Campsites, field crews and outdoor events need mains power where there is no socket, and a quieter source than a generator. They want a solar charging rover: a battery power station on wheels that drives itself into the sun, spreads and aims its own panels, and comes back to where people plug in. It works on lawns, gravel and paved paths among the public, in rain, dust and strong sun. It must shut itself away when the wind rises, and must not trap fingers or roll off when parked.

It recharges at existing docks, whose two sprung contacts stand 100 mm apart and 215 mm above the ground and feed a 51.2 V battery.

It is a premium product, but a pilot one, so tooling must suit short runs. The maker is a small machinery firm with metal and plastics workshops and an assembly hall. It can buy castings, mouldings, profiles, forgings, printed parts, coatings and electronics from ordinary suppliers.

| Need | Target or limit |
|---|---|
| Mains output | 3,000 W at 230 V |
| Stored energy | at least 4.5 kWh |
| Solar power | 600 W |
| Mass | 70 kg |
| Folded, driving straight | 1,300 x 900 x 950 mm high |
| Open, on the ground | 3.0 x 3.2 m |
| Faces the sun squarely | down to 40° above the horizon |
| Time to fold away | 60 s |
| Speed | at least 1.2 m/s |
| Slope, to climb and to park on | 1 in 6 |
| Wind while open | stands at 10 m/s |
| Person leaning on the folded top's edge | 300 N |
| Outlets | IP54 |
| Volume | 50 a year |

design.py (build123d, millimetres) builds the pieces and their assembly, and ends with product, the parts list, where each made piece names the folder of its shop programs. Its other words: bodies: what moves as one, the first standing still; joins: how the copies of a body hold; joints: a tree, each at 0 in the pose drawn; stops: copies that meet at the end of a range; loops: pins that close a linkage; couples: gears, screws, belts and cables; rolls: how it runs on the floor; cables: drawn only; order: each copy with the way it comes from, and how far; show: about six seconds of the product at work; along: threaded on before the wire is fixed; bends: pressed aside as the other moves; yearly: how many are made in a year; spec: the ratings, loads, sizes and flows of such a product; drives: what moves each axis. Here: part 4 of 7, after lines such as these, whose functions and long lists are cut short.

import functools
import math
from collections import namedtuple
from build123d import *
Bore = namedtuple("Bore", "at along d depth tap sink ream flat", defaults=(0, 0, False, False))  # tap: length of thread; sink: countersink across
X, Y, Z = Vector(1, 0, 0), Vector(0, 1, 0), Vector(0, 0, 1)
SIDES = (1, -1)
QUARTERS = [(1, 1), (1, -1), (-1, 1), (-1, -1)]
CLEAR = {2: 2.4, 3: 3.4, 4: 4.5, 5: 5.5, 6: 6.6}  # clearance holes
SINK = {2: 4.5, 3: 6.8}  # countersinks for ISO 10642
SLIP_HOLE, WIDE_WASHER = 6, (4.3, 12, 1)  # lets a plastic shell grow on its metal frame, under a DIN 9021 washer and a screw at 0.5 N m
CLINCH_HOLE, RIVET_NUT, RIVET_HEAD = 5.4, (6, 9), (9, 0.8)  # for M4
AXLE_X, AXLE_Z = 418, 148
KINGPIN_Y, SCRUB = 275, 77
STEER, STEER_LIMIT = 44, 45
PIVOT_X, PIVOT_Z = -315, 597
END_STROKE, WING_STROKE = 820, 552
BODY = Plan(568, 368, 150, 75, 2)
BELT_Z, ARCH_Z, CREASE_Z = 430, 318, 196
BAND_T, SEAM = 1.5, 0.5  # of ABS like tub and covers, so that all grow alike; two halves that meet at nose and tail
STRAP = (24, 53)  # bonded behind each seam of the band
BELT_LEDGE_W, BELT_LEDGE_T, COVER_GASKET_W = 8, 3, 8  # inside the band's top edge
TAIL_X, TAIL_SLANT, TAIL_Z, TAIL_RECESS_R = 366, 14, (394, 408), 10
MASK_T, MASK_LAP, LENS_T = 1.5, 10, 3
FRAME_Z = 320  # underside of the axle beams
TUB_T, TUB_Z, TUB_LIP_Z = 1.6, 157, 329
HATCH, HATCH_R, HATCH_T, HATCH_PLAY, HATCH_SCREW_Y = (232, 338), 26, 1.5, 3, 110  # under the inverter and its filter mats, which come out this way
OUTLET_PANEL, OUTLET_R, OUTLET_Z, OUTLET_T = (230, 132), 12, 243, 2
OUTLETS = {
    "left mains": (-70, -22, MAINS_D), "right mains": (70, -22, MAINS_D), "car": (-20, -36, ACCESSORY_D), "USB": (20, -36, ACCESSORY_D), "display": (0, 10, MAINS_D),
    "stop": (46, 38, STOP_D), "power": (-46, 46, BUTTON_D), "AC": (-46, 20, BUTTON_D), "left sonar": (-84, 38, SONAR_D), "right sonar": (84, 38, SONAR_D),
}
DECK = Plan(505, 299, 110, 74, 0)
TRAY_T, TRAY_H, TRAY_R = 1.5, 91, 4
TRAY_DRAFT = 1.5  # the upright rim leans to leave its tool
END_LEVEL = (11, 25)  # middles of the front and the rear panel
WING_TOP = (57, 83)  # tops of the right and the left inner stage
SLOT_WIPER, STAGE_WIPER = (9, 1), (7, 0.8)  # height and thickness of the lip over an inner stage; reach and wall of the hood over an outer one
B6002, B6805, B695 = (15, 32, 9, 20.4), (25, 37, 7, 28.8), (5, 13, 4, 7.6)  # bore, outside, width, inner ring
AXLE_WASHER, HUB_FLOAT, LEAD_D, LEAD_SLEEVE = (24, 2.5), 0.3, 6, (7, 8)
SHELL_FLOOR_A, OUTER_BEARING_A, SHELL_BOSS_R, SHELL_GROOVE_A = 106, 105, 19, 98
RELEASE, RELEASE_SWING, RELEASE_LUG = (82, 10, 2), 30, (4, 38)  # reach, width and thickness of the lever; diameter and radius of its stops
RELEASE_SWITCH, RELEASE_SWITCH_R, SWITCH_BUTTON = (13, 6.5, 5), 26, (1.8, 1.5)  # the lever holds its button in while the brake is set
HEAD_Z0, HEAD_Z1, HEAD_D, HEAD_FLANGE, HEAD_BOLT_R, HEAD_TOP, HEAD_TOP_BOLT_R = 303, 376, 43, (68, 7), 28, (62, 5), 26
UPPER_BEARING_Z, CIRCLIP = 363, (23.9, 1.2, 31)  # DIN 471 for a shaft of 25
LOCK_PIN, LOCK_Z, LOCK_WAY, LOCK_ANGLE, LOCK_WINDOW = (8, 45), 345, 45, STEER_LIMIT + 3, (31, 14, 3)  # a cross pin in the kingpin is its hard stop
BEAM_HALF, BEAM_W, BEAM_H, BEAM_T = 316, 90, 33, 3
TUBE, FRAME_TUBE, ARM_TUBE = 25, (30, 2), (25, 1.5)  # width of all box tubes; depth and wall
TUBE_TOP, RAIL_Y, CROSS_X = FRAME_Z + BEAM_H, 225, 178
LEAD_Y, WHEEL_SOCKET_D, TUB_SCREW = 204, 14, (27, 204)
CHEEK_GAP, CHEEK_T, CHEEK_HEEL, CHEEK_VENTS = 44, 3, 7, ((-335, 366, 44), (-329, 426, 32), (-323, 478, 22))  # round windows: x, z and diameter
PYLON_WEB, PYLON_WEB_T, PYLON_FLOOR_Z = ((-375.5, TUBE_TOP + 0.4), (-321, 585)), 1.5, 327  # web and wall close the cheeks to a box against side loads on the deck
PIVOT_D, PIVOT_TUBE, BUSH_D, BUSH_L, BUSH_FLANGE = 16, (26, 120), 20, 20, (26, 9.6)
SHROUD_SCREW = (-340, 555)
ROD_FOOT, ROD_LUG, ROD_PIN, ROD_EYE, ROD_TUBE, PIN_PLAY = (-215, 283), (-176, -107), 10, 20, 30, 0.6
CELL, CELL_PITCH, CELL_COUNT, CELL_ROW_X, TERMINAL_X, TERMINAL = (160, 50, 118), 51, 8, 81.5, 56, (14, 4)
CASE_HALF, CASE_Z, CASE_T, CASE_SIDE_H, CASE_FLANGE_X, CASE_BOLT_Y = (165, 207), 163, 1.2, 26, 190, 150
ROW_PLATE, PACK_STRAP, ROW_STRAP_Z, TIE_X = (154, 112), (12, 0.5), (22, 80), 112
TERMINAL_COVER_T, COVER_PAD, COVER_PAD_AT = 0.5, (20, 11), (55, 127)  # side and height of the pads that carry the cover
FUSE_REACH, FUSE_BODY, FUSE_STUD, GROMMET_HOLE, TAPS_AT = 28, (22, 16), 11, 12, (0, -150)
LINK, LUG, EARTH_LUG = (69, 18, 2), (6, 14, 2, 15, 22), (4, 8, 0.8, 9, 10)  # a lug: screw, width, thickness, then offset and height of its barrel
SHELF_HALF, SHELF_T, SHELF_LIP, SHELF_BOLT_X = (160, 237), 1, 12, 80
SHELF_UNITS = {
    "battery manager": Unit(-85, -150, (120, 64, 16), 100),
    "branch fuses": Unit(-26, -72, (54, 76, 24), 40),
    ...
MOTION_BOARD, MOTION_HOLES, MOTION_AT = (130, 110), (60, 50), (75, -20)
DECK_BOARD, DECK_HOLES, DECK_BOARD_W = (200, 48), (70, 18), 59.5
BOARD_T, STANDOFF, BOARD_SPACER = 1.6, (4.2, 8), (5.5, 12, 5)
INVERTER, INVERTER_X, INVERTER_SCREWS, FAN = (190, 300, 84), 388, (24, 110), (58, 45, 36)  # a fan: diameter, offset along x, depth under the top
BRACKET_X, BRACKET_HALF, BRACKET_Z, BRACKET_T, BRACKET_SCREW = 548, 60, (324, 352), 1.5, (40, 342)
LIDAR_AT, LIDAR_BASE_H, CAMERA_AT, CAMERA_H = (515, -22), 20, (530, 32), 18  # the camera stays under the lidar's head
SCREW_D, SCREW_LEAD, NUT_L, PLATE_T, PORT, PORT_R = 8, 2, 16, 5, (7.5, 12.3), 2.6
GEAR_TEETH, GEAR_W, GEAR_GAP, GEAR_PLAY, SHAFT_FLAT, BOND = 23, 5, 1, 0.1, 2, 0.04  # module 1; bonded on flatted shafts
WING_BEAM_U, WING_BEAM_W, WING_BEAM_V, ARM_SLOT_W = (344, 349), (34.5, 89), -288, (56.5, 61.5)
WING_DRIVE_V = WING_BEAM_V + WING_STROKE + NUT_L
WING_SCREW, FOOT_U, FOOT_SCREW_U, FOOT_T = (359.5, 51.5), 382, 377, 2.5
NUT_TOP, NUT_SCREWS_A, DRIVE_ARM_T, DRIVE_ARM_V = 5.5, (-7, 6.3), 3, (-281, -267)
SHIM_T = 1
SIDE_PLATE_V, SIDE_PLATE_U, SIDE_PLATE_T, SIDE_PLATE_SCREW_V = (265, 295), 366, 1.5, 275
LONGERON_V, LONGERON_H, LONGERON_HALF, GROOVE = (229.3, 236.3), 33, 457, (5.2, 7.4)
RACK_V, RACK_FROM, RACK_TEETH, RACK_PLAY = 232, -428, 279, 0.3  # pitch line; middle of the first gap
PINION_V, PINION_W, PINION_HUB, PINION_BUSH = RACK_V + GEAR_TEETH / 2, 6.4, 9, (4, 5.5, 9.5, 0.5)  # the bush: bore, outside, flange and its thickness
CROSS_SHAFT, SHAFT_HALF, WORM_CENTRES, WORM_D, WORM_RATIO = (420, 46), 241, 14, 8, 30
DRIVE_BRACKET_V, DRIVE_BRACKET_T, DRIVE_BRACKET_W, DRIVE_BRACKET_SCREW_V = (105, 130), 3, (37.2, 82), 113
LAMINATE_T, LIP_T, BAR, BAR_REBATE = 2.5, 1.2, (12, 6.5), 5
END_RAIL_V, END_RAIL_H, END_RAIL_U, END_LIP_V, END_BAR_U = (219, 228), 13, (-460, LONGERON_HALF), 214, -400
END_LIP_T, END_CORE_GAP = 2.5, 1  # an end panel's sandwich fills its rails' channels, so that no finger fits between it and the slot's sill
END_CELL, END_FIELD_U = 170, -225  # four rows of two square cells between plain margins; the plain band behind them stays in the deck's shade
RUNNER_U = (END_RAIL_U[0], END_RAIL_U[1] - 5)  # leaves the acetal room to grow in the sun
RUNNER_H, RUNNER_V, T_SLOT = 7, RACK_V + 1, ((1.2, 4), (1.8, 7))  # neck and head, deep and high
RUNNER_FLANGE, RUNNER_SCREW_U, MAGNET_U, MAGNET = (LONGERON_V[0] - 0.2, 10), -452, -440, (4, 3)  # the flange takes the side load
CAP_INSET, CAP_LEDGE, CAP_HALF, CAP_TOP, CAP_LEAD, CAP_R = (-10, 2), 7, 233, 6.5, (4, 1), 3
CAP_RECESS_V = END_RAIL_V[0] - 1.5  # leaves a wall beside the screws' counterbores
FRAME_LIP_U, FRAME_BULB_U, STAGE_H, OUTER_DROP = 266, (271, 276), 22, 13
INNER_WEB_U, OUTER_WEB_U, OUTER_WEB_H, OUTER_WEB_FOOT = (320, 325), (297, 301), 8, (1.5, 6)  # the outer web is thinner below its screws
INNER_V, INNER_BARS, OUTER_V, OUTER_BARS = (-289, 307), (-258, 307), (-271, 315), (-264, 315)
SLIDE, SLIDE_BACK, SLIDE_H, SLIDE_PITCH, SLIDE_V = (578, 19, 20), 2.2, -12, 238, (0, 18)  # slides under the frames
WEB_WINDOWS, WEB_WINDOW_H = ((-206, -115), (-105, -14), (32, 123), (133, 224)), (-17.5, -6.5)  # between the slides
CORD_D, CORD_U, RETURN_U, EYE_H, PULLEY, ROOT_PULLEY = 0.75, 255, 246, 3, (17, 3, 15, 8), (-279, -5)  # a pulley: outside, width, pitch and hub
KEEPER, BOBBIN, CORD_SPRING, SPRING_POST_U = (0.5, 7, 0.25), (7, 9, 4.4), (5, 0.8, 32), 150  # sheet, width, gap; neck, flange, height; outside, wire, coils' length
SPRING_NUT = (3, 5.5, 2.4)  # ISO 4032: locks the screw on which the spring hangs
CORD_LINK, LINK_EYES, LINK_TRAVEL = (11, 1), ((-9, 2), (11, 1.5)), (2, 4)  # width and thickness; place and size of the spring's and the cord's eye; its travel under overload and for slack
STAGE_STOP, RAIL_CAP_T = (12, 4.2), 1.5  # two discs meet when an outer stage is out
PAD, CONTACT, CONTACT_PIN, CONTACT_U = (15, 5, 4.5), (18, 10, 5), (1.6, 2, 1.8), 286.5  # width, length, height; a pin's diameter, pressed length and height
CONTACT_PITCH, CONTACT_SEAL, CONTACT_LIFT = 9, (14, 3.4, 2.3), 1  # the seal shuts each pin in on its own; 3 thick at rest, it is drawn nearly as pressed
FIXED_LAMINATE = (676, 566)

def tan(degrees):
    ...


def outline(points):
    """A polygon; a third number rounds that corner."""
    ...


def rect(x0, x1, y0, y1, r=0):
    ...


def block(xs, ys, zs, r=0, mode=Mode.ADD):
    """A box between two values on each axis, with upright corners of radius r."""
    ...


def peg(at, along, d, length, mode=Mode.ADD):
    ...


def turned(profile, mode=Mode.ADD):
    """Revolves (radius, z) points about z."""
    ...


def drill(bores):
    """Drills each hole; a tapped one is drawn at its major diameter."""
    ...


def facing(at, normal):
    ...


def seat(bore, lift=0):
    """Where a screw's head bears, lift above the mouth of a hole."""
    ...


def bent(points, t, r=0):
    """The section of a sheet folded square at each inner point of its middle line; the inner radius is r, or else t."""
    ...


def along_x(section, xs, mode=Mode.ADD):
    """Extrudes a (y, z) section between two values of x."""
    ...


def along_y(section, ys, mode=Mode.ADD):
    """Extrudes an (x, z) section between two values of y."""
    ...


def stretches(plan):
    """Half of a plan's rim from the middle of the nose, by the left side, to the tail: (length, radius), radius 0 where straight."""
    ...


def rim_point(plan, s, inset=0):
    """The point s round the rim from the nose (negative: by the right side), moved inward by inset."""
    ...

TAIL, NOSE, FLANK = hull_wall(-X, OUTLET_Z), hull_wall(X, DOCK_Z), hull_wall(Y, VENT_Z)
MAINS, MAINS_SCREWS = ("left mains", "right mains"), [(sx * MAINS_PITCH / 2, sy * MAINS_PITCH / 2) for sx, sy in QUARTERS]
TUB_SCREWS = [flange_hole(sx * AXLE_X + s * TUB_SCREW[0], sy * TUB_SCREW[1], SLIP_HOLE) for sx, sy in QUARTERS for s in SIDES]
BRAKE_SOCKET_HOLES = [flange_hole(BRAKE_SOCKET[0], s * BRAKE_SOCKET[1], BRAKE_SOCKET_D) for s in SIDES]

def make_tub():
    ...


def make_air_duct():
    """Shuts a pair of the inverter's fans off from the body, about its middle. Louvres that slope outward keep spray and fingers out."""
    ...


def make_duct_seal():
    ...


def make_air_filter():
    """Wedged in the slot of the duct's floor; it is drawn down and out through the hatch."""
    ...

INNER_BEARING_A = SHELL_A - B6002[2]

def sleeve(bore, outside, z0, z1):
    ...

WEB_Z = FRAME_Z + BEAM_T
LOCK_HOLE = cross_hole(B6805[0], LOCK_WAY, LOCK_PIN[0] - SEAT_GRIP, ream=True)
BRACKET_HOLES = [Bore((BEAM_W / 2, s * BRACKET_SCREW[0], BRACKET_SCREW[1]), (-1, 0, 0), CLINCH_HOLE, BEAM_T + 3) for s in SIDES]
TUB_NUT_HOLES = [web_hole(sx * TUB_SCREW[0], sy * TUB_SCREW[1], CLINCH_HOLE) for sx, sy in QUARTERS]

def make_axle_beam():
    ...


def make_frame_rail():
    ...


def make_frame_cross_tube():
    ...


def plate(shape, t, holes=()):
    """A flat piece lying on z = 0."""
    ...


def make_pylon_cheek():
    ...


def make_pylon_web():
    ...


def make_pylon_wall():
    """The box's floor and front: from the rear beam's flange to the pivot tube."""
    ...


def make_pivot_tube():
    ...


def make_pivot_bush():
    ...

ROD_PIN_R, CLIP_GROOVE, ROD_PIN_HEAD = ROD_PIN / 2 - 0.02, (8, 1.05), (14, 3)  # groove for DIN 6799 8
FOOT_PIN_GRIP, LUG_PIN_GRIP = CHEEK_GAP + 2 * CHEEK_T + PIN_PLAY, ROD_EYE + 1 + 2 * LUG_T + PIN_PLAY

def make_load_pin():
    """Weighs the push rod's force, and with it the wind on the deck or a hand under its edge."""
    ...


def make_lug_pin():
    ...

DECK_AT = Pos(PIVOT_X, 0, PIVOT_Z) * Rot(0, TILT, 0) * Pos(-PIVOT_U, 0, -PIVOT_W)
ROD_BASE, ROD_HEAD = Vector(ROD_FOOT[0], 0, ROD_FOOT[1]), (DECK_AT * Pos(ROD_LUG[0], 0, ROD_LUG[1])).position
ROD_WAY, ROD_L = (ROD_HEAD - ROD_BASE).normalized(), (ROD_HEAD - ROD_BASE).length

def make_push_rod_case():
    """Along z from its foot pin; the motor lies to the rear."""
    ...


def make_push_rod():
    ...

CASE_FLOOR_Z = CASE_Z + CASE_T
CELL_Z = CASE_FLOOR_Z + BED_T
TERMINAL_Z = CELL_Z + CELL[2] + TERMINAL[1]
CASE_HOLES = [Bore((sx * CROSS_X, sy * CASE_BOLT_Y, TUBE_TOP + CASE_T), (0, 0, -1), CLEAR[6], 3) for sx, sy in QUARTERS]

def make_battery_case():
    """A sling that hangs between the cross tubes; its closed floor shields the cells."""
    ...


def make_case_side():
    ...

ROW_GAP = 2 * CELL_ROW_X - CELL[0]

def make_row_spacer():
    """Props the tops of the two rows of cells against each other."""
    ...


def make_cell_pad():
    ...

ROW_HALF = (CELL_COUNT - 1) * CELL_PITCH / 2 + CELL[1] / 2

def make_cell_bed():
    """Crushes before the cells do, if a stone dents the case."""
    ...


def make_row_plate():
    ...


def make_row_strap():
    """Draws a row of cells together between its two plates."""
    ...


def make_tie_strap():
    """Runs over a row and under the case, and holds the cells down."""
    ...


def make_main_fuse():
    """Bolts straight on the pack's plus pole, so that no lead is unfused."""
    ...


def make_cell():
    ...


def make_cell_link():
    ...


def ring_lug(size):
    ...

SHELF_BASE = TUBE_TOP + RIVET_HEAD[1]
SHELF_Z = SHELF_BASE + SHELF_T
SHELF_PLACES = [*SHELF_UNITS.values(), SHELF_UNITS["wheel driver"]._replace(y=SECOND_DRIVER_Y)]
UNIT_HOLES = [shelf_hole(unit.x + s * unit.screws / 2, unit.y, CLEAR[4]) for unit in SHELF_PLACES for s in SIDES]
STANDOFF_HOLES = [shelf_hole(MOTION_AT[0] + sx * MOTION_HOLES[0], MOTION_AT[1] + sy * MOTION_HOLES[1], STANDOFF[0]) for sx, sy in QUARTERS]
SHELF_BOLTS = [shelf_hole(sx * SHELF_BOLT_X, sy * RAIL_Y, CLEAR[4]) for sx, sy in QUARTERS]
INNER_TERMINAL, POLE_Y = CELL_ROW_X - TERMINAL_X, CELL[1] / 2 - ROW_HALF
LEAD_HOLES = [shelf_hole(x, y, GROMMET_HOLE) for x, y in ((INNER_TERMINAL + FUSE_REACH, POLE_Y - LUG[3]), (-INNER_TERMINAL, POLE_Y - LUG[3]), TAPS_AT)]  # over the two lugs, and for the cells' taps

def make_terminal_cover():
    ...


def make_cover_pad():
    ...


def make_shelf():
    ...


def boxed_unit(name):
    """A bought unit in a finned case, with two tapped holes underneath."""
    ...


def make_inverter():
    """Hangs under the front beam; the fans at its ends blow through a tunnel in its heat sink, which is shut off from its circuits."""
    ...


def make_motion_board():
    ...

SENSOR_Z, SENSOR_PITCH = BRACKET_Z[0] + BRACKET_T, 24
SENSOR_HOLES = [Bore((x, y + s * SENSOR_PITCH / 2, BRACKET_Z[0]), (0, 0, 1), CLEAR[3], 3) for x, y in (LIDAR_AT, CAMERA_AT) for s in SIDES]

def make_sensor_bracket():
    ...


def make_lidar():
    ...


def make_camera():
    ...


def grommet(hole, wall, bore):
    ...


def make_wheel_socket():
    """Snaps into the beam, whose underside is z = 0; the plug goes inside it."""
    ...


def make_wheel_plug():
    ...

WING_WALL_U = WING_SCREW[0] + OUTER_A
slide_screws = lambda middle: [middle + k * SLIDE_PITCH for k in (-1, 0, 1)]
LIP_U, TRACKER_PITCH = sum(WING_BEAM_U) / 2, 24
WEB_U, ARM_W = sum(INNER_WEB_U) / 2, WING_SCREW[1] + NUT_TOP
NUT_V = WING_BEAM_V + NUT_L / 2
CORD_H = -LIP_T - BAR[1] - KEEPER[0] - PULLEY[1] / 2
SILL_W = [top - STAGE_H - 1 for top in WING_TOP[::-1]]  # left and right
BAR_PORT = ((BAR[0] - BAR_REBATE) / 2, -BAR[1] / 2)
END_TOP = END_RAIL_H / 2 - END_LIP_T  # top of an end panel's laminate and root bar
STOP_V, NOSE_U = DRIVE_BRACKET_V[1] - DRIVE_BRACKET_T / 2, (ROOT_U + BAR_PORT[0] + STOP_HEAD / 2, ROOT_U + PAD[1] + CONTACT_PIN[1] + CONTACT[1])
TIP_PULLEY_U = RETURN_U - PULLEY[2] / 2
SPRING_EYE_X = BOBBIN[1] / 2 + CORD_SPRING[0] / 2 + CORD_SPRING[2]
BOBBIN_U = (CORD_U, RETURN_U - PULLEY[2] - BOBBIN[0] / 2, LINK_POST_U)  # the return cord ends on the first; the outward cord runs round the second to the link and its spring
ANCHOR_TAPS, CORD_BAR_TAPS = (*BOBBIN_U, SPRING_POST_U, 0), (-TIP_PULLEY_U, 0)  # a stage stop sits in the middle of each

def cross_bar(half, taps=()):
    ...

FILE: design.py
def make_wing_bar():
    return cross_bar(FRAME_BULB_U[0])


def make_cord_bar():
    return cross_bar(FRAME_BULB_U[0], CORD_BAR_TAPS)


def make_anchor_bar():
    return cross_bar(FRAME_BULB_U[0], ANCHOR_TAPS)


def make_end_bar():
    return cross_bar(END_RAIL_V[0], [-STOP_V])


def stage_section(outer):
    """(u, h) of a stage's side rail: a flange over the laminate, a bulb for the cross bars and a web for the slides."""
    top, web = (-OUTER_DROP, OUTER_WEB_U) if outer else (0, INNER_WEB_U)
    with BuildSketch() as section:
        add(rect(FRAME_LIP_U, web[1] if outer else WING_BEAM_U[0] - 0.5, top - LIP_T, top))
        add(rect(*FRAME_BULB_U, top - LIP_T - BAR[1], top))
        add(rect(*web, -STAGE_H, -OUTER_WEB_H if outer else 0))
        if outer:
            add(rect(web[0], web[1] - OUTER_WEB_FOOT[0], -STAGE_H, OUTER_WEB_FOOT[1] - STAGE_H), mode=Mode.SUBTRACT)
    return section.sketch


def bar_screws(outer, hand=1):
    bars, h = OUTER_BARS if outer else INNER_BARS, -OUTER_DROP * outer - LIP_T + BAR_PORT[1]
    return [Bore((hand * FRAME_BULB_U[1], v, h), (-hand, 0, 0), CLEAR[3], 7) for v in (bars[0] + BAR_PORT[0], bars[1] - BAR_PORT[0])]


def stage_holes(outer, hand):
    web = OUTER_WEB_U if outer else INNER_WEB_U
    screws = bar_screws(outer, hand)
    holes = [Bore((hand * web[1], *b.at[1:]), b.along, 6, 8) for b in screws] + screws
    holes += [Bore((hand * web[1], v, SLIDE_H), (-hand, 0, 0), 3, 7.5, 6.5) for middle in SLIDE_V[outer:] for v in slide_screws(middle)]
    if not outer and hand > 0:
        holes += [Bore((WEB_U, v, h), (0, 0, way), 3, 10, 8) for v in DRIVE_ARM_V for h, way in ((0, -1), (-STAGE_H, 1))]
        holes.append(Bore((FRAME_BULB_U[0], *ROOT_PULLEY), (1, 0, 0), 3, 7.5, 6.5))
    return holes


def stage_rail(outer, hand):
    with BuildPart() as rail:
        along_y(stage_section(outer), OUTER_V if outer else INNER_V)
        for window in () if outer else WEB_WINDOWS:
            along_x(rect(*window, *WEB_WINDOW_H, 5), INNER_WEB_U, Mode.SUBTRACT)
        if hand < 0:
            mirror(rail.part, Plane.YZ, mode=Mode.REPLACE)
        drill(stage_holes(outer, hand))
    return rail.part


def make_driven_inner_rail():
    return stage_rail(False, 1)


def make_plain_inner_rail():
    return stage_rail(False, -1)


def make_driven_outer_rail():
    return stage_rail(True, 1)


def make_plain_outer_rail():
    return stage_rail(True, -1)


def rail_cap_shape(outer):
    """(u, h): closes the tip of a stage's rail; the inner one lets the outer stage and its slide pass."""
    if outer:
        (inner, back), top = OUTER_WEB_U, -OUTER_DROP
        return outline([(FRAME_LIP_U, top), (inner, top), (inner, -OUTER_WEB_H), (back, -OUTER_WEB_H), (back, -STAGE_H, 1), (FRAME_LIP_U, -STAGE_H, 1)])
    edge, (left, right), bridge, low = WING_BEAM_U[0] - 0.5, (OUTER_WEB_U[0] - 1, INNER_WEB_U[0] + 0.5), -RAIL_CAP_T, 1 - OUTER_DROP
    return outline([(FRAME_LIP_U, 0), (edge, 0), (edge, -STAGE_H, 1), (right, -STAGE_H), (right, bridge), (left, bridge), (left, low, 1), (FRAME_LIP_U, low, 1)])

def make_inner_rail_cap():
    return plate(rail_cap_shape(False), RAIL_CAP_T)


def make_outer_rail_cap():
    return plate(rail_cap_shape(True), RAIL_CAP_T)


def make_stage_wiper():
    """Sticks on the cord bar's face, which is y = 0. It hoods the gap over the outer laminate, and sweeps the grit off that before it passes under."""
    (reach, t), half, top, heel, foot = STAGE_WIPER, FRAME_LIP_U - 0.5, -LIP_T - 1, -LIP_T - BAR[1], -OUTER_DROP - LIP_T
    with BuildPart() as hood:
        along_x(outline([(0, top), (reach, heel + 2 * t), (reach, foot), (reach - t, foot), (reach - t, heel + t), (t, top - 2 * t), (t, heel), (0, heel)]), (-half, half))
    return hood.part


def laminate(shape, field, cells):
    """Its top on z = 0, with the gaps between its cells."""
    (x0, x1, y0, y1), (nx, ny) = field, cells
    with BuildPart() as piece:
        extrude(shape, -LAMINATE_T)
        with BuildSketch():
            for k in range(nx + 1):
                add(rect(x0 + (x1 - x0) * k / nx - 1, x0 + (x1 - x0) * k / nx + 1, y0, y1))
            for k in range(ny + 1):
                add(rect(x0, x1, y0 + (y1 - y0) * k / ny - 1, y0 + (y1 - y0) * k / ny + 1))
        extrude(amount=-0.2, mode=Mode.SUBTRACT)
    return piece.part


def stage_laminate(bars):
    half, v0, v1 = FRAME_BULB_U[0] - 0.5, bars[0] + BAR[0] - BAR_REBATE + 0.3, bars[1] - BAR[0] + BAR_REBATE - 0.3
    return laminate(rect(-half, half, v0, v1), (3 - FRAME_LIP_U, FRAME_LIP_U - 3, v0 + 12, v1 - 12), (3, 3))


def make_fixed_laminate():
    u, v = FIXED_LAMINATE[0] / 2, FIXED_LAMINATE[1] / 2
    return laminate(rect(-u, u, -v, v), (8 - u, u - 8, 8 - v, v - 8), (4, 3))


def make_slide_channel():
    """Along y, its back on x = 0; the same channel is the fixed and the moving member."""
    length, thick, high = SLIDE
    half, deep = high / 2, thick / 2 - 0.5
    side = [(0, half), (deep, half), (deep, half - 3.5), (deep - 1.3, half - 3.5), (deep - 1.3, half - 1.5), (SLIDE_BACK, half - 1.5)]
    with BuildPart() as channel:
        along_y(outline(side + [(x, -z) for x, z in side[::-1]]), (-length / 2, length / 2))
        drill([Bore((SLIDE_BACK, v, 0), -X, CLEAR[3], SLIDE_BACK, sink=SINK[3]) for v in slide_screws(0)])
    return channel.part


def make_slide_middle():
    length, thick, high = SLIDE
    quarter = [(1.85, 5), (1.85, high / 2 - 1.55), (thick / 2 - SLIDE_BACK - 0.6, high / 2 - 1.55)]
    top = [(-x, z) for x, z in quarter[::-1]] + quarter
    with BuildPart() as middle:
        along_y(outline(top + [(x, -z) for x, z in top[::-1]]), (-length / 2, length / 2))
        for s in SIDES:
            along_y(rect(s * 3, s * thick, 2.75 - high / 2, high / 2 - 2.75), (-length / 2, length / 2), Mode.SUBTRACT)
        along_y(rect(-1.8, 1.8, -4, 4), (-length / 2, length / 2), Mode.SUBTRACT)
        drill([Bore((-thick / 2, s * v, 0), X, 7.5, thick) for s in SIDES for v in (WING_STROKE / 2, WING_STROKE / 2 - SLIDE_PITCH)])
    return middle.part


def sunk_disc(profile):
    """A profile from z = 0 up, round a hole in which a countersunk M3 screw lies flush."""
    top = profile[-1][1]
    with BuildPart() as piece:
        turned([(0, 0), *profile, (0, top)])
        drill([Bore((0, 0, top), -Z, SPACER_BORE, top, sink=SINK[3])])
    return piece.part


def make_pulley_hub():
    return sunk_disc([(PULLEY[3] / 2, 0), (PULLEY[3] / 2, PULLEY[1])])


def make_stage_stop():
    return sunk_disc([(STAGE_STOP[0] / 2, 0), (STAGE_STOP[0] / 2, STAGE_STOP[1])])


def make_pulley():
    d, wide, pitch, ring = PULLEY
    side = [(ring / 2, 0.4), (d / 2, 0.4), (d / 2, 0.8)]
    with BuildPart() as pulley:
        turned([*side, (pitch / 2 - 0.6, wide / 2), *[(r, wide - z) for r, z in side[::-1]]])
    return pulley.part


KEEPER_X = PULLEY[0] / 2 + KEEPER[2] + KEEPER[0] / 2


def make_cord_keeper():
    """Its ears stand closer to the pulley's rim than the cord is thick."""
    t, wide, _ = KEEPER
    with BuildPart() as keeper:
        along_y(bent([(-KEEPER_X, PULLEY[1]), (-KEEPER_X, -t / 2), (KEEPER_X, -t / 2), (KEEPER_X, PULLEY[1])], t), (-wide / 2, wide / 2))
        drill([Bore((0, 0, 0), -Z, SPACER_BORE, t)])
    return keeper.part


BOBBIN_PROFILE = [(BOBBIN[0] / 2, 0), (BOBBIN[0] / 2, BOBBIN[2] - 0.6), (BOBBIN[1] / 2, BOBBIN[2] - 0.6), (BOBBIN[1] / 2, BOBBIN[2])]


def make_cord_bobbin():
    return sunk_disc(BOBBIN_PROFILE)


def cord_link_shape():
    """About its bobbin, which ends the spring's stretch at 30 N and then takes the cord's whole pull."""
    ((back, _), (front, _)), (overload, slack) = LINK_EYES, LINK_TRAVEL
    with BuildSketch() as link:
        add(rect(back - 2.5, front + 3, -CORD_LINK[0] / 2, CORD_LINK[0] / 2, 3))
        with Locations(((slack - overload) / 2, 0)):
            SlotCenterToCenter(overload + slack, BOBBIN[0] + 0.2, mode=Mode.SUBTRACT)
        for x, d in LINK_EYES:
            with Locations((x, 0)):
                Circle(d / 2, mode=Mode.SUBTRACT)
    return link.sketch


def make_cord_link():
    return plate(cord_link_shape(), CORD_LINK[1])


def make_cord_spring():
    """Keeps both cords taut; its flat eye lies between a screw's head and nut, and its upright eye hooks in the link."""
    (d, wire, long), start = CORD_SPRING, BOBBIN[1] / 2 + 0.25
    r, eye_z = (d - wire) / 2, SPRING_NUT[2] + wire / 2
    with BuildPart() as spring:
        peg((start, 0, d / 2), X, d, long)
        peg((start, 0, d / 2), X, d - 2 * wire, long, Mode.SUBTRACT)
        with Locations((0, 0, eye_z)):
            Torus(r, wire / 2)
        with Locations((SPRING_EYE_X, 0, d / 2)):
            Torus(r, wire / 2, rotation=(90, 0, 0))
        peg((0, r, eye_z), X, 0.9 * wire, start + wire)
        peg((SPRING_EYE_X, 0, d / 2 + r), -X, 0.9 * wire, d)
    return spring.part


SPACER_D, SPACER_BORE, SPACER_L = 7, 3.2, FRAME_BULB_U[0] - CORD_U - PULLEY[1] / 2 - KEEPER[0]


def make_pulley_spacer():
    return sleeve(SPACER_BORE, SPACER_D, 0, SPACER_L)


END_PORT_V, END_BAR_SINK = END_RAIL_V[0] + 3, 6.5


def end_rail_section():
    (inner, outer), half, ((neck, neck_h), (head, head_h)) = END_RAIL_V, END_RAIL_H / 2, T_SLOT
    with BuildSketch() as section:
        add(rect(END_LIP_V, outer, -half, half))
        add(rect(END_LIP_V, inner, -END_TOP, END_TOP), mode=Mode.SUBTRACT)
        add(rect(outer - neck, outer, -neck_h / 2, neck_h / 2), mode=Mode.SUBTRACT)
        add(rect(outer - neck - head, outer - neck, -head_h / 2, head_h / 2), mode=Mode.SUBTRACT)
    return section.sketch


def end_rail_holes(hand):
    bar = (END_BAR_U + BAR_PORT[0], hand * END_RAIL_V[1], END_TOP + BAR_PORT[1])
    return [
        Bore(bar, (0, -hand, 0), CLEAR[3], 11),
        Bore(bar, (0, -hand, 0), 6, END_BAR_SINK, flat=True),
        Bore((RUNNER_SCREW_U, hand * END_RAIL_V[0], 0), (0, hand, 0), 4, 11, 9),
        Bore((END_RAIL_U[1], hand * END_PORT_V, 0), (-1, 0, 0), 3, 12, 10),
    ]


def end_rail(hand):
    with BuildPart() as rail:
        along_x(end_rail_section(), END_RAIL_U)
        if hand < 0:
            mirror(rail.part, Plane.XZ, mode=Mode.REPLACE)
        drill(end_rail_holes(hand))
    return rail.part


def make_left_end_rail():
    return end_rail(1)


def make_right_end_rail():
    return end_rail(-1)


def runner_section():
    outer, (flange, high), ((neck, neck_h), (head, head_h)) = END_RAIL_V[1], RUNNER_FLANGE, T_SLOT
    tongue = [(outer, neck_h / 2 - 0.1), (outer - neck - 0.1, neck_h / 2 - 0.1), (outer - neck - 0.1, head_h / 2 - 0.1), (outer - neck - head + 0.1, head_h / 2 - 0.1)]
    side = [(RUNNER_V, RUNNER_H / 2), (flange, RUNNER_H / 2), (flange, high / 2), (outer, high / 2), *tongue]
    return outline(side + [(v, -w) for v, w in side[::-1]])


RUNNER_HOLES = [Bore((RUNNER_SCREW_U, RUNNER_V, 0), (0, -1, 0), 4.1, 10), Bore((MAGNET_U, RUNNER_V, 0), (0, -1, 0), MAGNET[0] - 0.1, MAGNET[1])]


def make_runner():
    """Slides in the longeron's groove; its edge is a rack of module 1."""
    flank = lambda dv: (math.pi / 4 + RACK_PLAY / 2 + dv * tan(20), RACK_V + dv)
    side = [flank(-1.25), flank(1.25)]
    with BuildPart() as runner:
        along_x(runner_section(), RUNNER_U)
        with BuildSketch(), Locations(*[(RACK_FROM + k * math.pi, 0) for k in range(RACK_TEETH)]):
            add(outline(side + [(-u, v) for u, v in side[::-1]]))
        extrude(amount=RUNNER_H, both=True, mode=Mode.SUBTRACT)
        drill(RUNNER_HOLES)
    return runner.part


def nose_shape(inset, half, back):
    """What lies between u = back and the deck's bow, half wide to each side."""
    bow = stretches(DECK)[0][1]
    with BuildSketch() as shape:
        with Locations(Location((DECK.half_length - bow, 0), 180)):
            Circle(bow - inset)
        add(rect(back, 2 * DECK.half_length, -half, half), mode=Mode.INTERSECT)
    return shape.sketch


def cap_outside():
    """The end cap from above; its back corners lead it into the tray's slot."""
    (long, deep), back = CAP_LEAD, END_RAIL_U[1]
    with BuildSketch() as shape:
        add(nose_shape(CAP_INSET[0], CAP_HALF, back))
        fillet(shape.vertices().sort_by(Axis.X)[-2:], 2 * CAP_R)
        for s in SIDES:
            add(outline([(back, s * (CAP_HALF - deep)), (back + long, s * CAP_HALF), (back, s * CAP_HALF)]), mode=Mode.SUBTRACT)
    return shape.sketch


def cap_hollow(inset):
    with BuildSketch() as hollow:
        add(nose_shape(inset, CAP_RECESS_V - (inset - CAP_INSET[1]), 0))
        fillet(hollow.vertices().sort_by(Axis.X)[-2:], 4)
    return hollow.sketch


CAP_SCREW_U = END_RAIL_U[1] + 9
CAP_HOLES = [hole for s in SIDES for hole in (Bore((END_RAIL_U[1], s * END_PORT_V, 0), (1, 0, 0), CLEAR[3], 34), Bore((CAP_SCREW_U + 28, s * END_PORT_V, 0), (-1, 0, 0), 6, 28, flat=True))]


def make_end_cap():
    with BuildPart() as cap:
        extrude(Plane.XY.offset(-END_RAIL_H / 2) * cap_outside(), CAP_TOP + END_RAIL_H / 2)
        fillet([e for e in cap.faces().sort_by(Axis.Z)[-1].edges() if e.center().X > END_RAIL_U[1] + 1], CAP_R)
        extrude(Plane.XY.offset(END_TOP - LAMINATE_T) * cap_hollow(CAP_INSET[1]), END_RAIL_H, mode=Mode.SUBTRACT)
        extrude(cap_hollow(CAP_INSET[1] + CAP_LEDGE), END_RAIL_H, both=True, mode=Mode.SUBTRACT)
        drill(CAP_HOLES)
    return cap.part


def make_end_laminate():
    """Its core is cut back at both ends, where it lies on the root bar and the cap's ledge."""
    back, half = END_BAR_U + BAR[0] - BAR_REBATE + 0.3, CAP_RECESS_V - 0.5
    with BuildSketch() as shape:
        add(nose_shape(CAP_INSET[1] + 0.5, half, back))
        fillet(shape.vertices().sort_by(Axis.X)[-2:], 5)
    with BuildSketch() as core:
        add(nose_shape(CAP_INSET[1] + CAP_LEDGE + END_CORE_GAP, CAP_RECESS_V - CAP_LEDGE - END_CORE_GAP, END_BAR_U + BAR[0] + END_CORE_GAP))
        fillet(core.vertices().sort_by(Axis.X)[-2:], 5)
        add(rect(END_BAR_U + BAR[0] + END_CORE_GAP, END_RAIL_U[1] - END_CORE_GAP, -half, half))
    with BuildPart() as piece:
        add(laminate(shape.sketch, (END_FIELD_U, END_FIELD_U + 4 * END_CELL, -END_CELL, END_CELL), (4, 2)))
        extrude(Plane.XY.offset(-LAMINATE_T) * core.sketch, 2 * END_TOP - LAMINATE_T, dir=-Z)
    return piece.part


# ---------------------------------------------------------------- standard parts


def screw(standard, d, length):
    """Its head bears on z = 0 (a countersunk head ends there); the shank points down."""
    r = d / 2
    heads = {
        "ISO4762": lambda: [(r, 0), ({3: 5.5, 4: 7, 5: 8.5, 6: 10}[d] / 2, 0), ({3: 5.5, 4: 7, 5: 8.5, 6: 10}[d] / 2, d), (0, d)],
        "ISO7380": lambda: [(r, 0), (0.95 * d, 0), (0.9 * d, 0.2 * d), (0.4 * d, 0.55 * d), (0, 0.55 * d)],
        "ISO10642": lambda: [(r, -0.62 * d), (1.12 * d, 0), (0, 0)],
        "TAPPING": lambda: [(r, 0), (0.94 * d, 0), (0.94 * d, 0.45 * d), (0.64 * d, 0.83 * d), (0, 0.83 * d)],
    }
    head = heads[standard]()
    tip = [(0.1 * d, -length), (r, 0.8 * d - length)] if standard == "TAPPING" else [(0.38 * d, -length), (r, 0.12 * d - length)]
    with BuildPart() as piece:
        turned([(0, -length), *tip, *head])
        with BuildSketch(Plane.XY.offset(head[-1][1])):
            RegularPolygon(0.32 * d, 6, major_radius=False)
        extrude(amount=-0.35 * d, mode=Mode.SUBTRACT)
    return piece.part


def set_screw(d, length):
    with BuildPart() as piece:
        turned([(0, -length), (0.3 * d, -length), (d / 2, 0.2 * d - length), (d / 2, 0), (0, 0)])
    return piece.part


def nut(d, flats, high, collar=0):
    """With collar, a lock nut's nylon insert stands so much higher."""
    with BuildPart() as piece:
        with BuildSketch():
            RegularPolygon(flats / 2, 6, major_radius=False)
        extrude(amount=high)
        if collar:
            turned([(0, high), (0.47 * flats, high), (0.4 * flats, high + collar), (0, high + collar)])
        peg((0, 0, 0), Z, d, high + collar, Mode.SUBTRACT)
    return piece.part


def collared(bore, shank, head):
    """A clinch or rivet nut: its head stands on the sheet at z = 0. Each size is (diameter, length)."""
    with BuildPart() as piece:
        turned([(bore / 2, -shank[1]), (shank[0] / 2, -shank[1]), (shank[0] / 2, 0), (head[0] / 2, 0), (head[0] / 2, head[1]), (bore / 2, head[1])])
    return piece.part


def dowel(d, length):
    with BuildPart() as piece:
        Cylinder(d / 2, length, align=(Align.CENTER, Align.CENTER, Align.MIN))
        chamfer(piece.edges().filter_by(GeomType.CIRCLE), d / 10)
    return piece.part


def disc_magnet(d, high):
    with BuildPart() as piece:
        Cylinder(d / 2, high, align=(Align.CENTER, Align.CENTER, Align.MIN))
        chamfer(piece.edges().filter_by(GeomType.CIRCLE), 0.15)
    return piece.part


def stud(d, length):
    """Pressed flush into the sheet's far face at z = 0."""
    with BuildPart() as piece:
        turned([(0, 0), (d / 2, 0), (d / 2, length - 0.12 * d), (0.39 * d, length), (0, length)])
    return piece.part


def make_board_spacer():
    flats, high, thread = BOARD_SPACER
    with BuildPart() as piece:
        add(nut(3, flats, high))
        peg((0, 0, -thread), Z, 3, thread + 4)
    return piece.part


def clip(groove, outside, thick, gap):
    with BuildPart() as piece:
        add(sleeve(groove, outside, 0, thick))
        block((0, outside), (-gap / 2, gap / 2), (0, thick), mode=Mode.SUBTRACT)
    return piece.part


def bearing_rings(size):
    bore, outside, wide, ring = size
    rings = []
    for seat_r, way in ((bore / 2, 1), (outside / 2, -1)):
        with BuildPart() as piece:
            turned([(ring / 2, 0), (seat_r + 0.3 * way, 0), (seat_r, 0.3), (seat_r, wide - 0.3), (seat_r + 0.3 * way, wide), (ring / 2, wide)])
        rings.append(piece.part)
    return rings


# ---------------------------------------------------------------- places

turn = lambda degrees: Rot(0, 0, degrees)
FLIP = Rot(180, 0, 0)
UPRIGHT = lambda y: Pos(0, y, 0) * Rot(90, 0, 0)  # stands a side view up; its thickness runs toward -y
KINGPINS = [Pos(sx * AXLE_X, sy * KINGPIN_Y, 0) * turn(90 - 90 * sy) for sx, sy in QUARTERS]  # front left, front right, rear left, rear right
LEGS = [place * turn(STEER * (k < 2)) for k, place in enumerate(KINGPINS)]
AXLES = [place * Pos(0, 0, AXLE_Z) * Rot(-90, 0, 0) for place in LEGS]
HUBS = [place * turn(angle) for place, angle in zip(AXLES, (160, 20, 0, 180))]
BEAMS = [Pos(s * AXLE_X, 0, 0) for s in SIDES]
STRAPS = [turn(angle) * Pos(rim_point(BODY, STRAP[0] / 2, 2 * BAND_T).X, 0, top - STRAP[1]) * Location(Plane.YZ) for angle, top in ((0, BELT_Z - BELT_LEDGE_T), (180, TAIL_Z[0] - MASK_LAP))]
PIVOT_ENDS = [facing((PIVOT_X, 0, PIVOT_Z), Y * s) for s in SIDES]
PUSH_ROD = Location(Plane(ROD_BASE, x_dir=Y.cross(ROD_WAY), z_dir=ROD_WAY))
WEB_AT = Location(Plane((PYLON_WEB[0][0], 0, PYLON_WEB[0][1]), x_dir=(way := Vector(PYLON_WEB[1][0] - PYLON_WEB[0][0], 0, PYLON_WEB[1][1] - PYLON_WEB[0][1])), z_dir=Y.cross(way)))
CELL_Y = [(k - (CELL_COUNT - 1) / 2) * CELL_PITCH for k in range(CELL_COUNT)]
LINKS = [Pos(s * (CELL_ROW_X + TERMINAL_X * (-1) ** k), CELL_Y[k] + CELL_PITCH / 2, TERMINAL_Z) * turn(90) for s in SIDES for k in range(CELL_COUNT - 1)] + [Pos(0, CELL_Y[-1], TERMINAL_Z)]
POLES = [Pos(s * INNER_TERMINAL, POLE_Y, TERMINAL_Z) for s in SIDES]
PACK_LUGS = [place * turn(180) for place in (POLES[0] * Pos(FUSE_REACH, 0, FUSE_BODY[1]), POLES[1])]
LEVERS = [AXLES[k] * turn(90 + s * (90 - RELEASE_SWING / 2)) for k, s in zip((2, 3), SIDES)]  # they point astern, and are down while the brakes are set
RELEASE_SWITCHES = [lever * Pos(RELEASE_SWITCH_R, -s * RELEASE[1] / 2) * turn(90 + 90 * s) for lever, s in zip(LEVERS, SIDES)]
LOCK_PINS = [leg * facing(Z * LOCK_Z, -Vector(LOCK_HOLE.along)) for leg in LEGS[:2]]
WHEEL_SOCKETS = [Pos(sx * AXLE_X, sy * LEAD_Y, FRAME_Z) for sx, sy in QUARTERS]
BRAKE_SOCKETS = [Pos(b.at) for b in BRAKE_SOCKET_HOLES]
DUCTS = [Pos(INVERTER_X, 0) * turn(angle) for angle in (0, 180)]
HATCH_Z = TUB_Z - RIVET_HEAD[1] - HATCH_T
LOAD_PIN_AT = Location(Plane(ROD_BASE + Y * (CHEEK_GAP / 2 + CHEEK_T), x_dir=Z, z_dir=Y))
ON_SHELF = lambda name: Pos(*SHELF_UNITS[name][:2], SHELF_Z)
MOTION_Z = SHELF_BASE + STANDOFF[1]
EARTH_AT = Pos(AXLE_X, 0, WEB_Z)
OUTLET_BACK = Location(TAIL) * Pos(0, 0, RIVET_HEAD[1])  # the rivet nuts' heads set the gasket's squeeze
OUTLET_FACE = OUTLET_BACK * Pos(0, 0, OUTLET_T)
FITTINGS = {name: OUTLET_FACE * Pos(x, y) for name, (x, y, _) in OUTLETS.items()}
MAINS_BOLTS = [FITTINGS[name] * Pos(x, y) for name in MAINS for x, y in MAINS_SCREWS]

HALVES = [DECK_AT, DECK_AT * turn(180)]  # the front panel and the left wing, then the rear panel and the right wing
END_DRIVES = [half * Location(Plane((CROSS_SHAFT[0], DRIVE_BRACKET_V[1], CROSS_SHAFT[1]), x_dir=Z, z_dir=-Y)) for half in HALVES]
WING_DRIVES = [half * Location(Plane((WING_SCREW[0], WING_DRIVE_V, WING_SCREW[1]), x_dir=X, z_dir=Y)) for half in HALVES]
DRIVES = END_DRIVES + WING_DRIVES
TAILS = [drive * Pos(0, 0, -WING_STROKE - NUT_L) * FLIP for drive in WING_DRIVES]
CROSS_SHAFTS = [drive * Pos(0, 0, DRIVE_BRACKET_V[1]) for drive in END_DRIVES]
GEARBOXES = [half * Pos(CROSS_SHAFT[0], 0) * turn(90 - 90 * s) * Pos(WORM_CENTRES, PINION_V, TRAY_T + LONGERON_H) for half in HALVES for s in SIDES]
PINION_TURN = math.degrees(2 / GEAR_TEETH)  # for each mm of its rack
OUTPUTS = [box * turn((s * (RACK_FROM + END_STROKE - CROSS_SHAFT[0]) - WORM_CENTRES) * PINION_TURN - 90) for box, s in zip(GEARBOXES, 2 * SIDES)]
MOTORS = [drive * Pos(GEAR_TEETH, 0, 0) for drive in DRIVES]
TURNED_OVER = Pos(0, 0, -NUT_L) * FLIP
ENDS = [half * Pos(END_STROKE, 0, w) for half, w in zip(HALVES, END_LEVEL)]
WINGS = [half * Pos(0, 0, w) for half, w in zip(HALVES, WING_TOP[::-1])]
INNERS = [wing * Pos(0, WING_STROKE, 0) for wing in WINGS]
OUTERS = [wing * Pos(0, 2 * WING_STROKE, 0) for wing in WINGS]
ARMS = [half * Pos(0, WING_STROKE, ARM_W + lift) for half, lift in zip(HALVES, (SHIM_T, 0))]
bar_at = lambda outer, tip: Pos(0, (OUTER_BARS if outer else INNER_BARS)[tip], -OUTER_DROP * outer - LIP_T) * turn(180 * tip)
ROOT_PULLEYS = [inner * Location(Plane((CORD_U + PULLEY[1] / 2, *ROOT_PULLEY), x_dir=Z, z_dir=-X)) for inner in INNERS]
TIP_PULLEYS = [inner * Pos(TIP_PULLEY_U, INNER_BARS[1] - BAR_PORT[0], CORD_H + PULLEY[1] / 2) * FLIP for inner in INNERS]
CORD_BARS, ANCHOR_BARS = [inner * bar_at(False, True) for inner in INNERS], [outer * bar_at(True, False) for outer in OUTERS]
STAGE_STOPS = [bar * Pos(0, BAR_PORT[0], -BAR[1]) * FLIP for bar in CORD_BARS] + [bar * Pos(0, BAR_PORT[0]) for bar in ANCHOR_BARS]
BOBBINS = [bar * Pos(u, BAR_PORT[0]) for bar in ANCHOR_BARS for u in BOBBIN_U]
SPRING_POSTS = [bar * Pos(SPRING_POST_U, BAR_PORT[0]) for bar in ANCHOR_BARS]
rail_tips = lambda frames, v: [frame * Pos(0, v) * way for frame in frames for way in (UPRIGHT(RAIL_CAP_T), turn(180) * UPRIGHT(0))]
on_side_plate = lambda w: Pos(0, SIDE_PLATE_V[1], w)
on_tray_wall = lambda w: Pos(0, DECK.half_width - (TRAY_H - w) * tan(TRAY_DRAFT), w) * Rot(-TRAY_DRAFT, 0, 0)
SLOT_EDGES = [HALVES[0] * on_side_plate(SILL_W[0]), HALVES[1] * on_tray_wall(SILL_W[1])]
SLOT_WIPERS = [HALVES[0] * on_tray_wall(WING_TOP[1] - LIP_T), HALVES[1] * on_side_plate(WING_TOP[0] - LIP_T)]
CONTACTS = [  # (place of the pad, how much higher its plunger sits): the end panels, the inner stages, the outer stages
    *[(end * Pos(END_BAR_U + PAD[1], DRIVE_BRACKET_V[1] + CONTACT[0] / 2, END_TOP) * turn(-90), CONTACT_LIFT) for end in ENDS],
    # A wing docks at its driven edge, where screw and cord hold it; its other edge lags or leads when the deck is tilted
    *[(wing * Pos(CONTACT_U, SIDE_PLATE_V[1] - SIDE_PLATE_T - CONTACT[1] - CONTACT_PIN[1]), CONTACT_LIFT) for wing in WINGS],
    *[(outer * Pos(CONTACT_U, OUTER_V[0] + PAD[1], -OUTER_DROP), CONTACT_LIFT) for outer in OUTERS],
]
PADS, PLUNGERS = [place for place, _ in CONTACTS], [place * Pos(0, 0, lift) for place, lift in CONTACTS]
BOARD_U = WING_WALL_U + BOARD_SPACER[1]
BOARD_AT = HALVES[1] * Location(Plane((BOARD_U, 0, DECK_BOARD_W), x_dir=Y, z_dir=X))
TRACKER_AT = HALVES[1] * Pos(LIP_U, 0, WING_BEAM_W[1])
# Slides, four a wing: the two under the inner stage, then the two under the outer. Each is (frame of its fixed member, outer face, middle, side).
SLIDES = [(frame, u, v, s) for wing, inner in zip(WINGS, INNERS) for frame, u, v in zip((wing, inner), (WING_BEAM_U[0], INNER_WEB_U[0]), SLIDE_V) for s in SIDES]
FIXED_MEMBERS = [frame * Pos(s * u, v, SLIDE_H) * turn(90 + 90 * s) for frame, u, v, s in SLIDES]
MIDDLE_MEMBERS = [frame * Pos(s * (u - SLIDE[1] / 2), v + WING_STROKE / 2, SLIDE_H) for frame, u, v, s in SLIDES]
MOVING_MEMBERS = [frame * Pos(s * (u - SLIDE[1]), v + WING_STROKE, SLIDE_H) * turn(90 - 90 * s) for frame, u, v, s in SLIDES]
END_SWITCHES = [half * Location(Plane((MAGNET_U + out, LONGERON_V[1], w), x_dir=X, z_dir=Y)) for half, w in zip(HALVES, END_LEVEL) for out in (0, END_STROKE)]
WING_SWITCHES = [half * Location(Plane((WING_WALL_U, NUT_V + out, WING_SCREW[1] + 15.5), x_dir=Y, z_dir=X)) for half in HALVES for out in (0, WING_STROKE)]

if __name__ == "__main__":
    cap_screw = functools.cache(lambda d, length: screw("ISO4762", d, length))
    button_screw = functools.cache(lambda d, length: screw("ISO7380", d, length))
    sunk_screw = functools.cache(lambda d, length: screw("ISO10642", d, length))
    one = functools.cache(lambda make, *sizes: make(*sizes))  # builds each piece once
    m6_nut, wide_washer = nut(6, 10, 5.2, 1.8), sleeve(*WIDE_WASHER[:2], 0, WIDE_WASHER[2])
    lead_sleeve = sleeve(LEAD_D, LEAD_SLEEVE[0], 0, LEAD_SLEEVE[1])
    clinch_nut, rivet_nut = collared(4, (CLINCH_HOLE, 0.9), (7.9, 2)), collared(4, RIVET_NUT, RIVET_HEAD)
    hub_rings, kingpin_rings, screw_rings = bearing_rings(B6002), bearing_rings(B6805), bearing_rings(B695)
    hub_bearings = [axle * Pos(0, 0, a) for axle in AXLES for a in (INNER_BEARING_A, OUTER_BEARING_A)]
    kingpin_bearings = [place * Pos(0, 0, z) for place in KINGPINS[:2] for z in (HEAD_Z0, UPPER_BEARING_Z)]
    screw_bearings = [place for pair in zip(WING_DRIVES, TAILS) for place in pair]
    terminals = [Pos(s * CELL_ROW_X + t * TERMINAL_X, y, TERMINAL_Z + LINK[2]) for s in SIDES for y in CELL_Y for t in SIDES]
    behind = lambda hole, t: facing(Vector(hole.at) + Vector(hole.along) * t, hole.along)

    assembly = Compound(children=[
        *[place * one(make_axle_beam) for place in BEAMS],  # Axle beam
        *[Pos(0, s * RAIL_Y, TUBE_TOP) * one(make_frame_rail) for s in SIDES],  # Frame rail
        *[Pos(s * CROSS_X, 0, TUBE_TOP) * turn(90) * one(make_frame_cross_tube) for s in SIDES],  # Frame cross tube
        *[UPRIGHT(y) * one(make_pylon_cheek) for y in (CHEEK_GAP / 2 + CHEEK_T, -CHEEK_GAP / 2)],  # Pylon cheek
        *[beam * behind(b, BEAM_T) * clinch_nut for beam, holes in zip(BEAMS, (TUB_NUT_HOLES + BRACKET_HOLES, TUB_NUT_HOLES)) for b in holes],  # Clinch nut
        *[facing((SHROUD_SCREW[0], s * CHEEK_GAP / 2, SHROUD_SCREW[1]), -Y * s) * clinch_nut for s in SIDES],  # Clinch nut
        *[Pos(*b.at[:2], TUBE_TOP) * rivet_nut for b in SHELF_BOLTS],  # Rivet nut
        WEB_AT * make_pylon_web(),  # Pylon web-1
        Pos() * make_pylon_wall(),  # Pylon wall-1
        PIVOT_ENDS[0] * make_pivot_tube(),  # Pivot tube-1
        *[end * Pos(0, 0, PIVOT_TUBE[1] / 2) * one(make_pivot_bush) for end in PIVOT_ENDS],  # Pivot bush
        PUSH_ROD * make_push_rod_case(),  # Push rod case-1
        PUSH_ROD * make_push_rod(),  # Push rod-1
        LOAD_PIN_AT * make_load_pin(),  # Load pin-1

        facing(ROD_HEAD + Y * (LUG_PIN_GRIP - PIN_PLAY) / 2, Y) * make_lug_pin(),  # Lug pin-1
        *[Location(Plane(at - Y * (grip + PIN_PLAY) / 2, x_dir=Z, z_dir=-Y)) * one(clip, CLIP_GROOVE[0], 16, 1, 6.5) for at, grip in ((ROD_BASE, FOOT_PIN_GRIP), (ROD_HEAD, LUG_PIN_GRIP))],  # Pin clip

        Pos() * make_battery_case(),  # Battery case-1
        *[UPRIGHT(y) * one(make_case_side) for y in (CASE_HALF[1], CASE_T - CASE_HALF[1])],  # Case side
        Pos(0, 0, CASE_FLOOR_Z) * make_cell_bed(),  # Cell bed-1
        *[Pos(s * CELL_ROW_X, y, CELL_Z) * one(make_cell) for s in SIDES for y in CELL_Y],  # Cell
        *[Pos(s * CELL_ROW_X, y + CELL[1] / 2, CELL_Z) * one(make_cell_pad) for s in SIDES for y in CELL_Y[:-1]],  # Cell pad
        *[Pos(s * CELL_ROW_X, 0, CELL_Z) * UPRIGHT(y) * one(make_row_plate) for s in SIDES for y in (-ROW_HALF, ROW_HALF + CASE_T)],  # Row plate
        *[Pos(s * CELL_ROW_X, 0, CELL_Z + z) * one(make_row_strap) for s in SIDES for z in ROW_STRAP_Z],  # Row strap
        *[Pos(s * TIE_X, 0) * one(make_tie_strap) for s in SIDES],  # Tie strap
        Pos(-ROW_GAP / 2, 0, CELL_Z + CELL[2]) * Location(Plane.YZ) * make_row_spacer(),  # Row spacer-1
        *[place * one(make_cell_link) for place in LINKS],  # Cell link
        POLES[0] * make_main_fuse(),  # Main fuse-1
        *[place * one(ring_lug, LUG) for place in PACK_LUGS],  # Pack lug
        PACK_LUGS[0] * Pos(0, 0, LUG[2]) * m6_nut,  # Fuse nut-1
        *[place * one(sleeve, 6.4, 12, 0, 0.5) for place in terminals],  # Terminal washer
        *[place * Pos(0, 0, 0.5) * button_screw(6, 10) for place in terminals],  # Terminal screw
        *[Pos(sx * COVER_PAD_AT[0], sy * COVER_PAD_AT[1], CELL_Z + CELL[2]) * one(make_cover_pad) for sx, sy in QUARTERS],  # Cover pad
        Pos(0, 0, CELL_Z + CELL[2] + COVER_PAD[1]) * make_terminal_cover(),  # Terminal cover-1
        *[facing((*b.at[:2], TUBE_TOP - FRAME_TUBE[1]), -Z) * cap_screw(6, 12) for b in CASE_HOLES],  # Case bolt
        *[seat(b) * m6_nut for b in CASE_HOLES],  # Case nut
        Pos() * make_shelf(),  # Shelf-1
        *[Pos(b.at) * one(grommet, GROMMET_HOLE, SHELF_T, 8) for b in LEAD_HOLES],  # Shelf grommet
        ON_SHELF("battery manager") * boxed_unit("battery manager"),  # Battery manager-1
        ON_SHELF("branch fuses") * boxed_unit("branch fuses"),  # Fuse block-1
        ON_SHELF("contactor") * boxed_unit("contactor"),  # Contactor-1
        ON_SHELF("solar charger") * boxed_unit("solar charger"),  # Solar charger-1
        ON_SHELF("converter") * boxed_unit("converter"),  # Converter-1
        ON_SHELF("computer") * boxed_unit("computer"),  # Computer-1
        *[Pos(unit.x, unit.y, SHELF_Z) * one(boxed_unit, "wheel driver") for unit in (SHELF_UNITS["wheel driver"], SHELF_PLACES[-1])],  # Wheel driver
        *[seat(b) * button_screw(4, 8) for b in UNIT_HOLES],  # Unit screw
        *[Pos(b.at) * one(sleeve, 3, STANDOFF[0], 0, STANDOFF[1]) for b in STANDOFF_HOLES],  # Standoff
        Pos(*MOTION_AT, MOTION_Z) * make_motion_board(),  # Motion board-1
        *[Pos(*b.at[:2], MOTION_Z + BOARD_T) * button_screw(3, 6) for b in STANDOFF_HOLES],  # Board screw
        *[Pos(*b.at[:2], SHELF_Z) * button_screw(4, 10) for b in SHELF_BOLTS],  # Shelf screw
        Pos(INVERTER_X, 0, FRAME_Z) * make_inverter(),  # Inverter-1
        *[Pos(AXLE_X + sx * INVERTER_SCREWS[0], sy * INVERTER_SCREWS[1], WEB_Z) * cap_screw(5, 12) for sx, sy in QUARTERS],  # Inverter screw
        EARTH_AT * Pos(0, 0, -BEAM_T) * stud(4, 10),  # Earth stud-1
        EARTH_AT * ring_lug(EARTH_LUG),  # Earth lug-1
        EARTH_AT * Pos(0, 0, EARTH_LUG[2]) * nut(4, 7, 3.2, 1.8),  # Earth nut-1
        Pos() * make_sensor_bracket(),  # Sensor bracket-1
        Pos(*LIDAR_AT, SENSOR_Z) * make_lidar(),  # Lidar-1
        Pos(*CAMERA_AT, SENSOR_Z) * make_camera(),  # Camera-1
        *[seat(b) * button_screw(3, 6) for b in SENSOR_HOLES],  # Sensor screw
        *[BEAMS[0] * seat(b, BRACKET_T) * button_screw(4, 8) for b in BRACKET_HOLES],  # Bracket screw

        Pos() * make_tub(),  # Tub-1
        *[place * one(make_air_duct) for place in DUCTS],  # Air duct
        *[place * one(make_duct_seal) for place in DUCTS],  # Duct seal
        *[place * one(make_air_filter) for place in DUCTS],  # Air filter
        *[seat(b) * wide_washer for b in TUB_SCREWS],  # Wide washer
        *[seat(b, WIDE_WASHER[2]) * button_screw(4, 8) for b in TUB_SCREWS],  # Tub screw
        *[place * one(make_wheel_socket) for place in WHEEL_SOCKETS],  # Wheel socket
        *[place * one(make_wheel_plug) for place in WHEEL_SOCKETS],  # Wheel plug
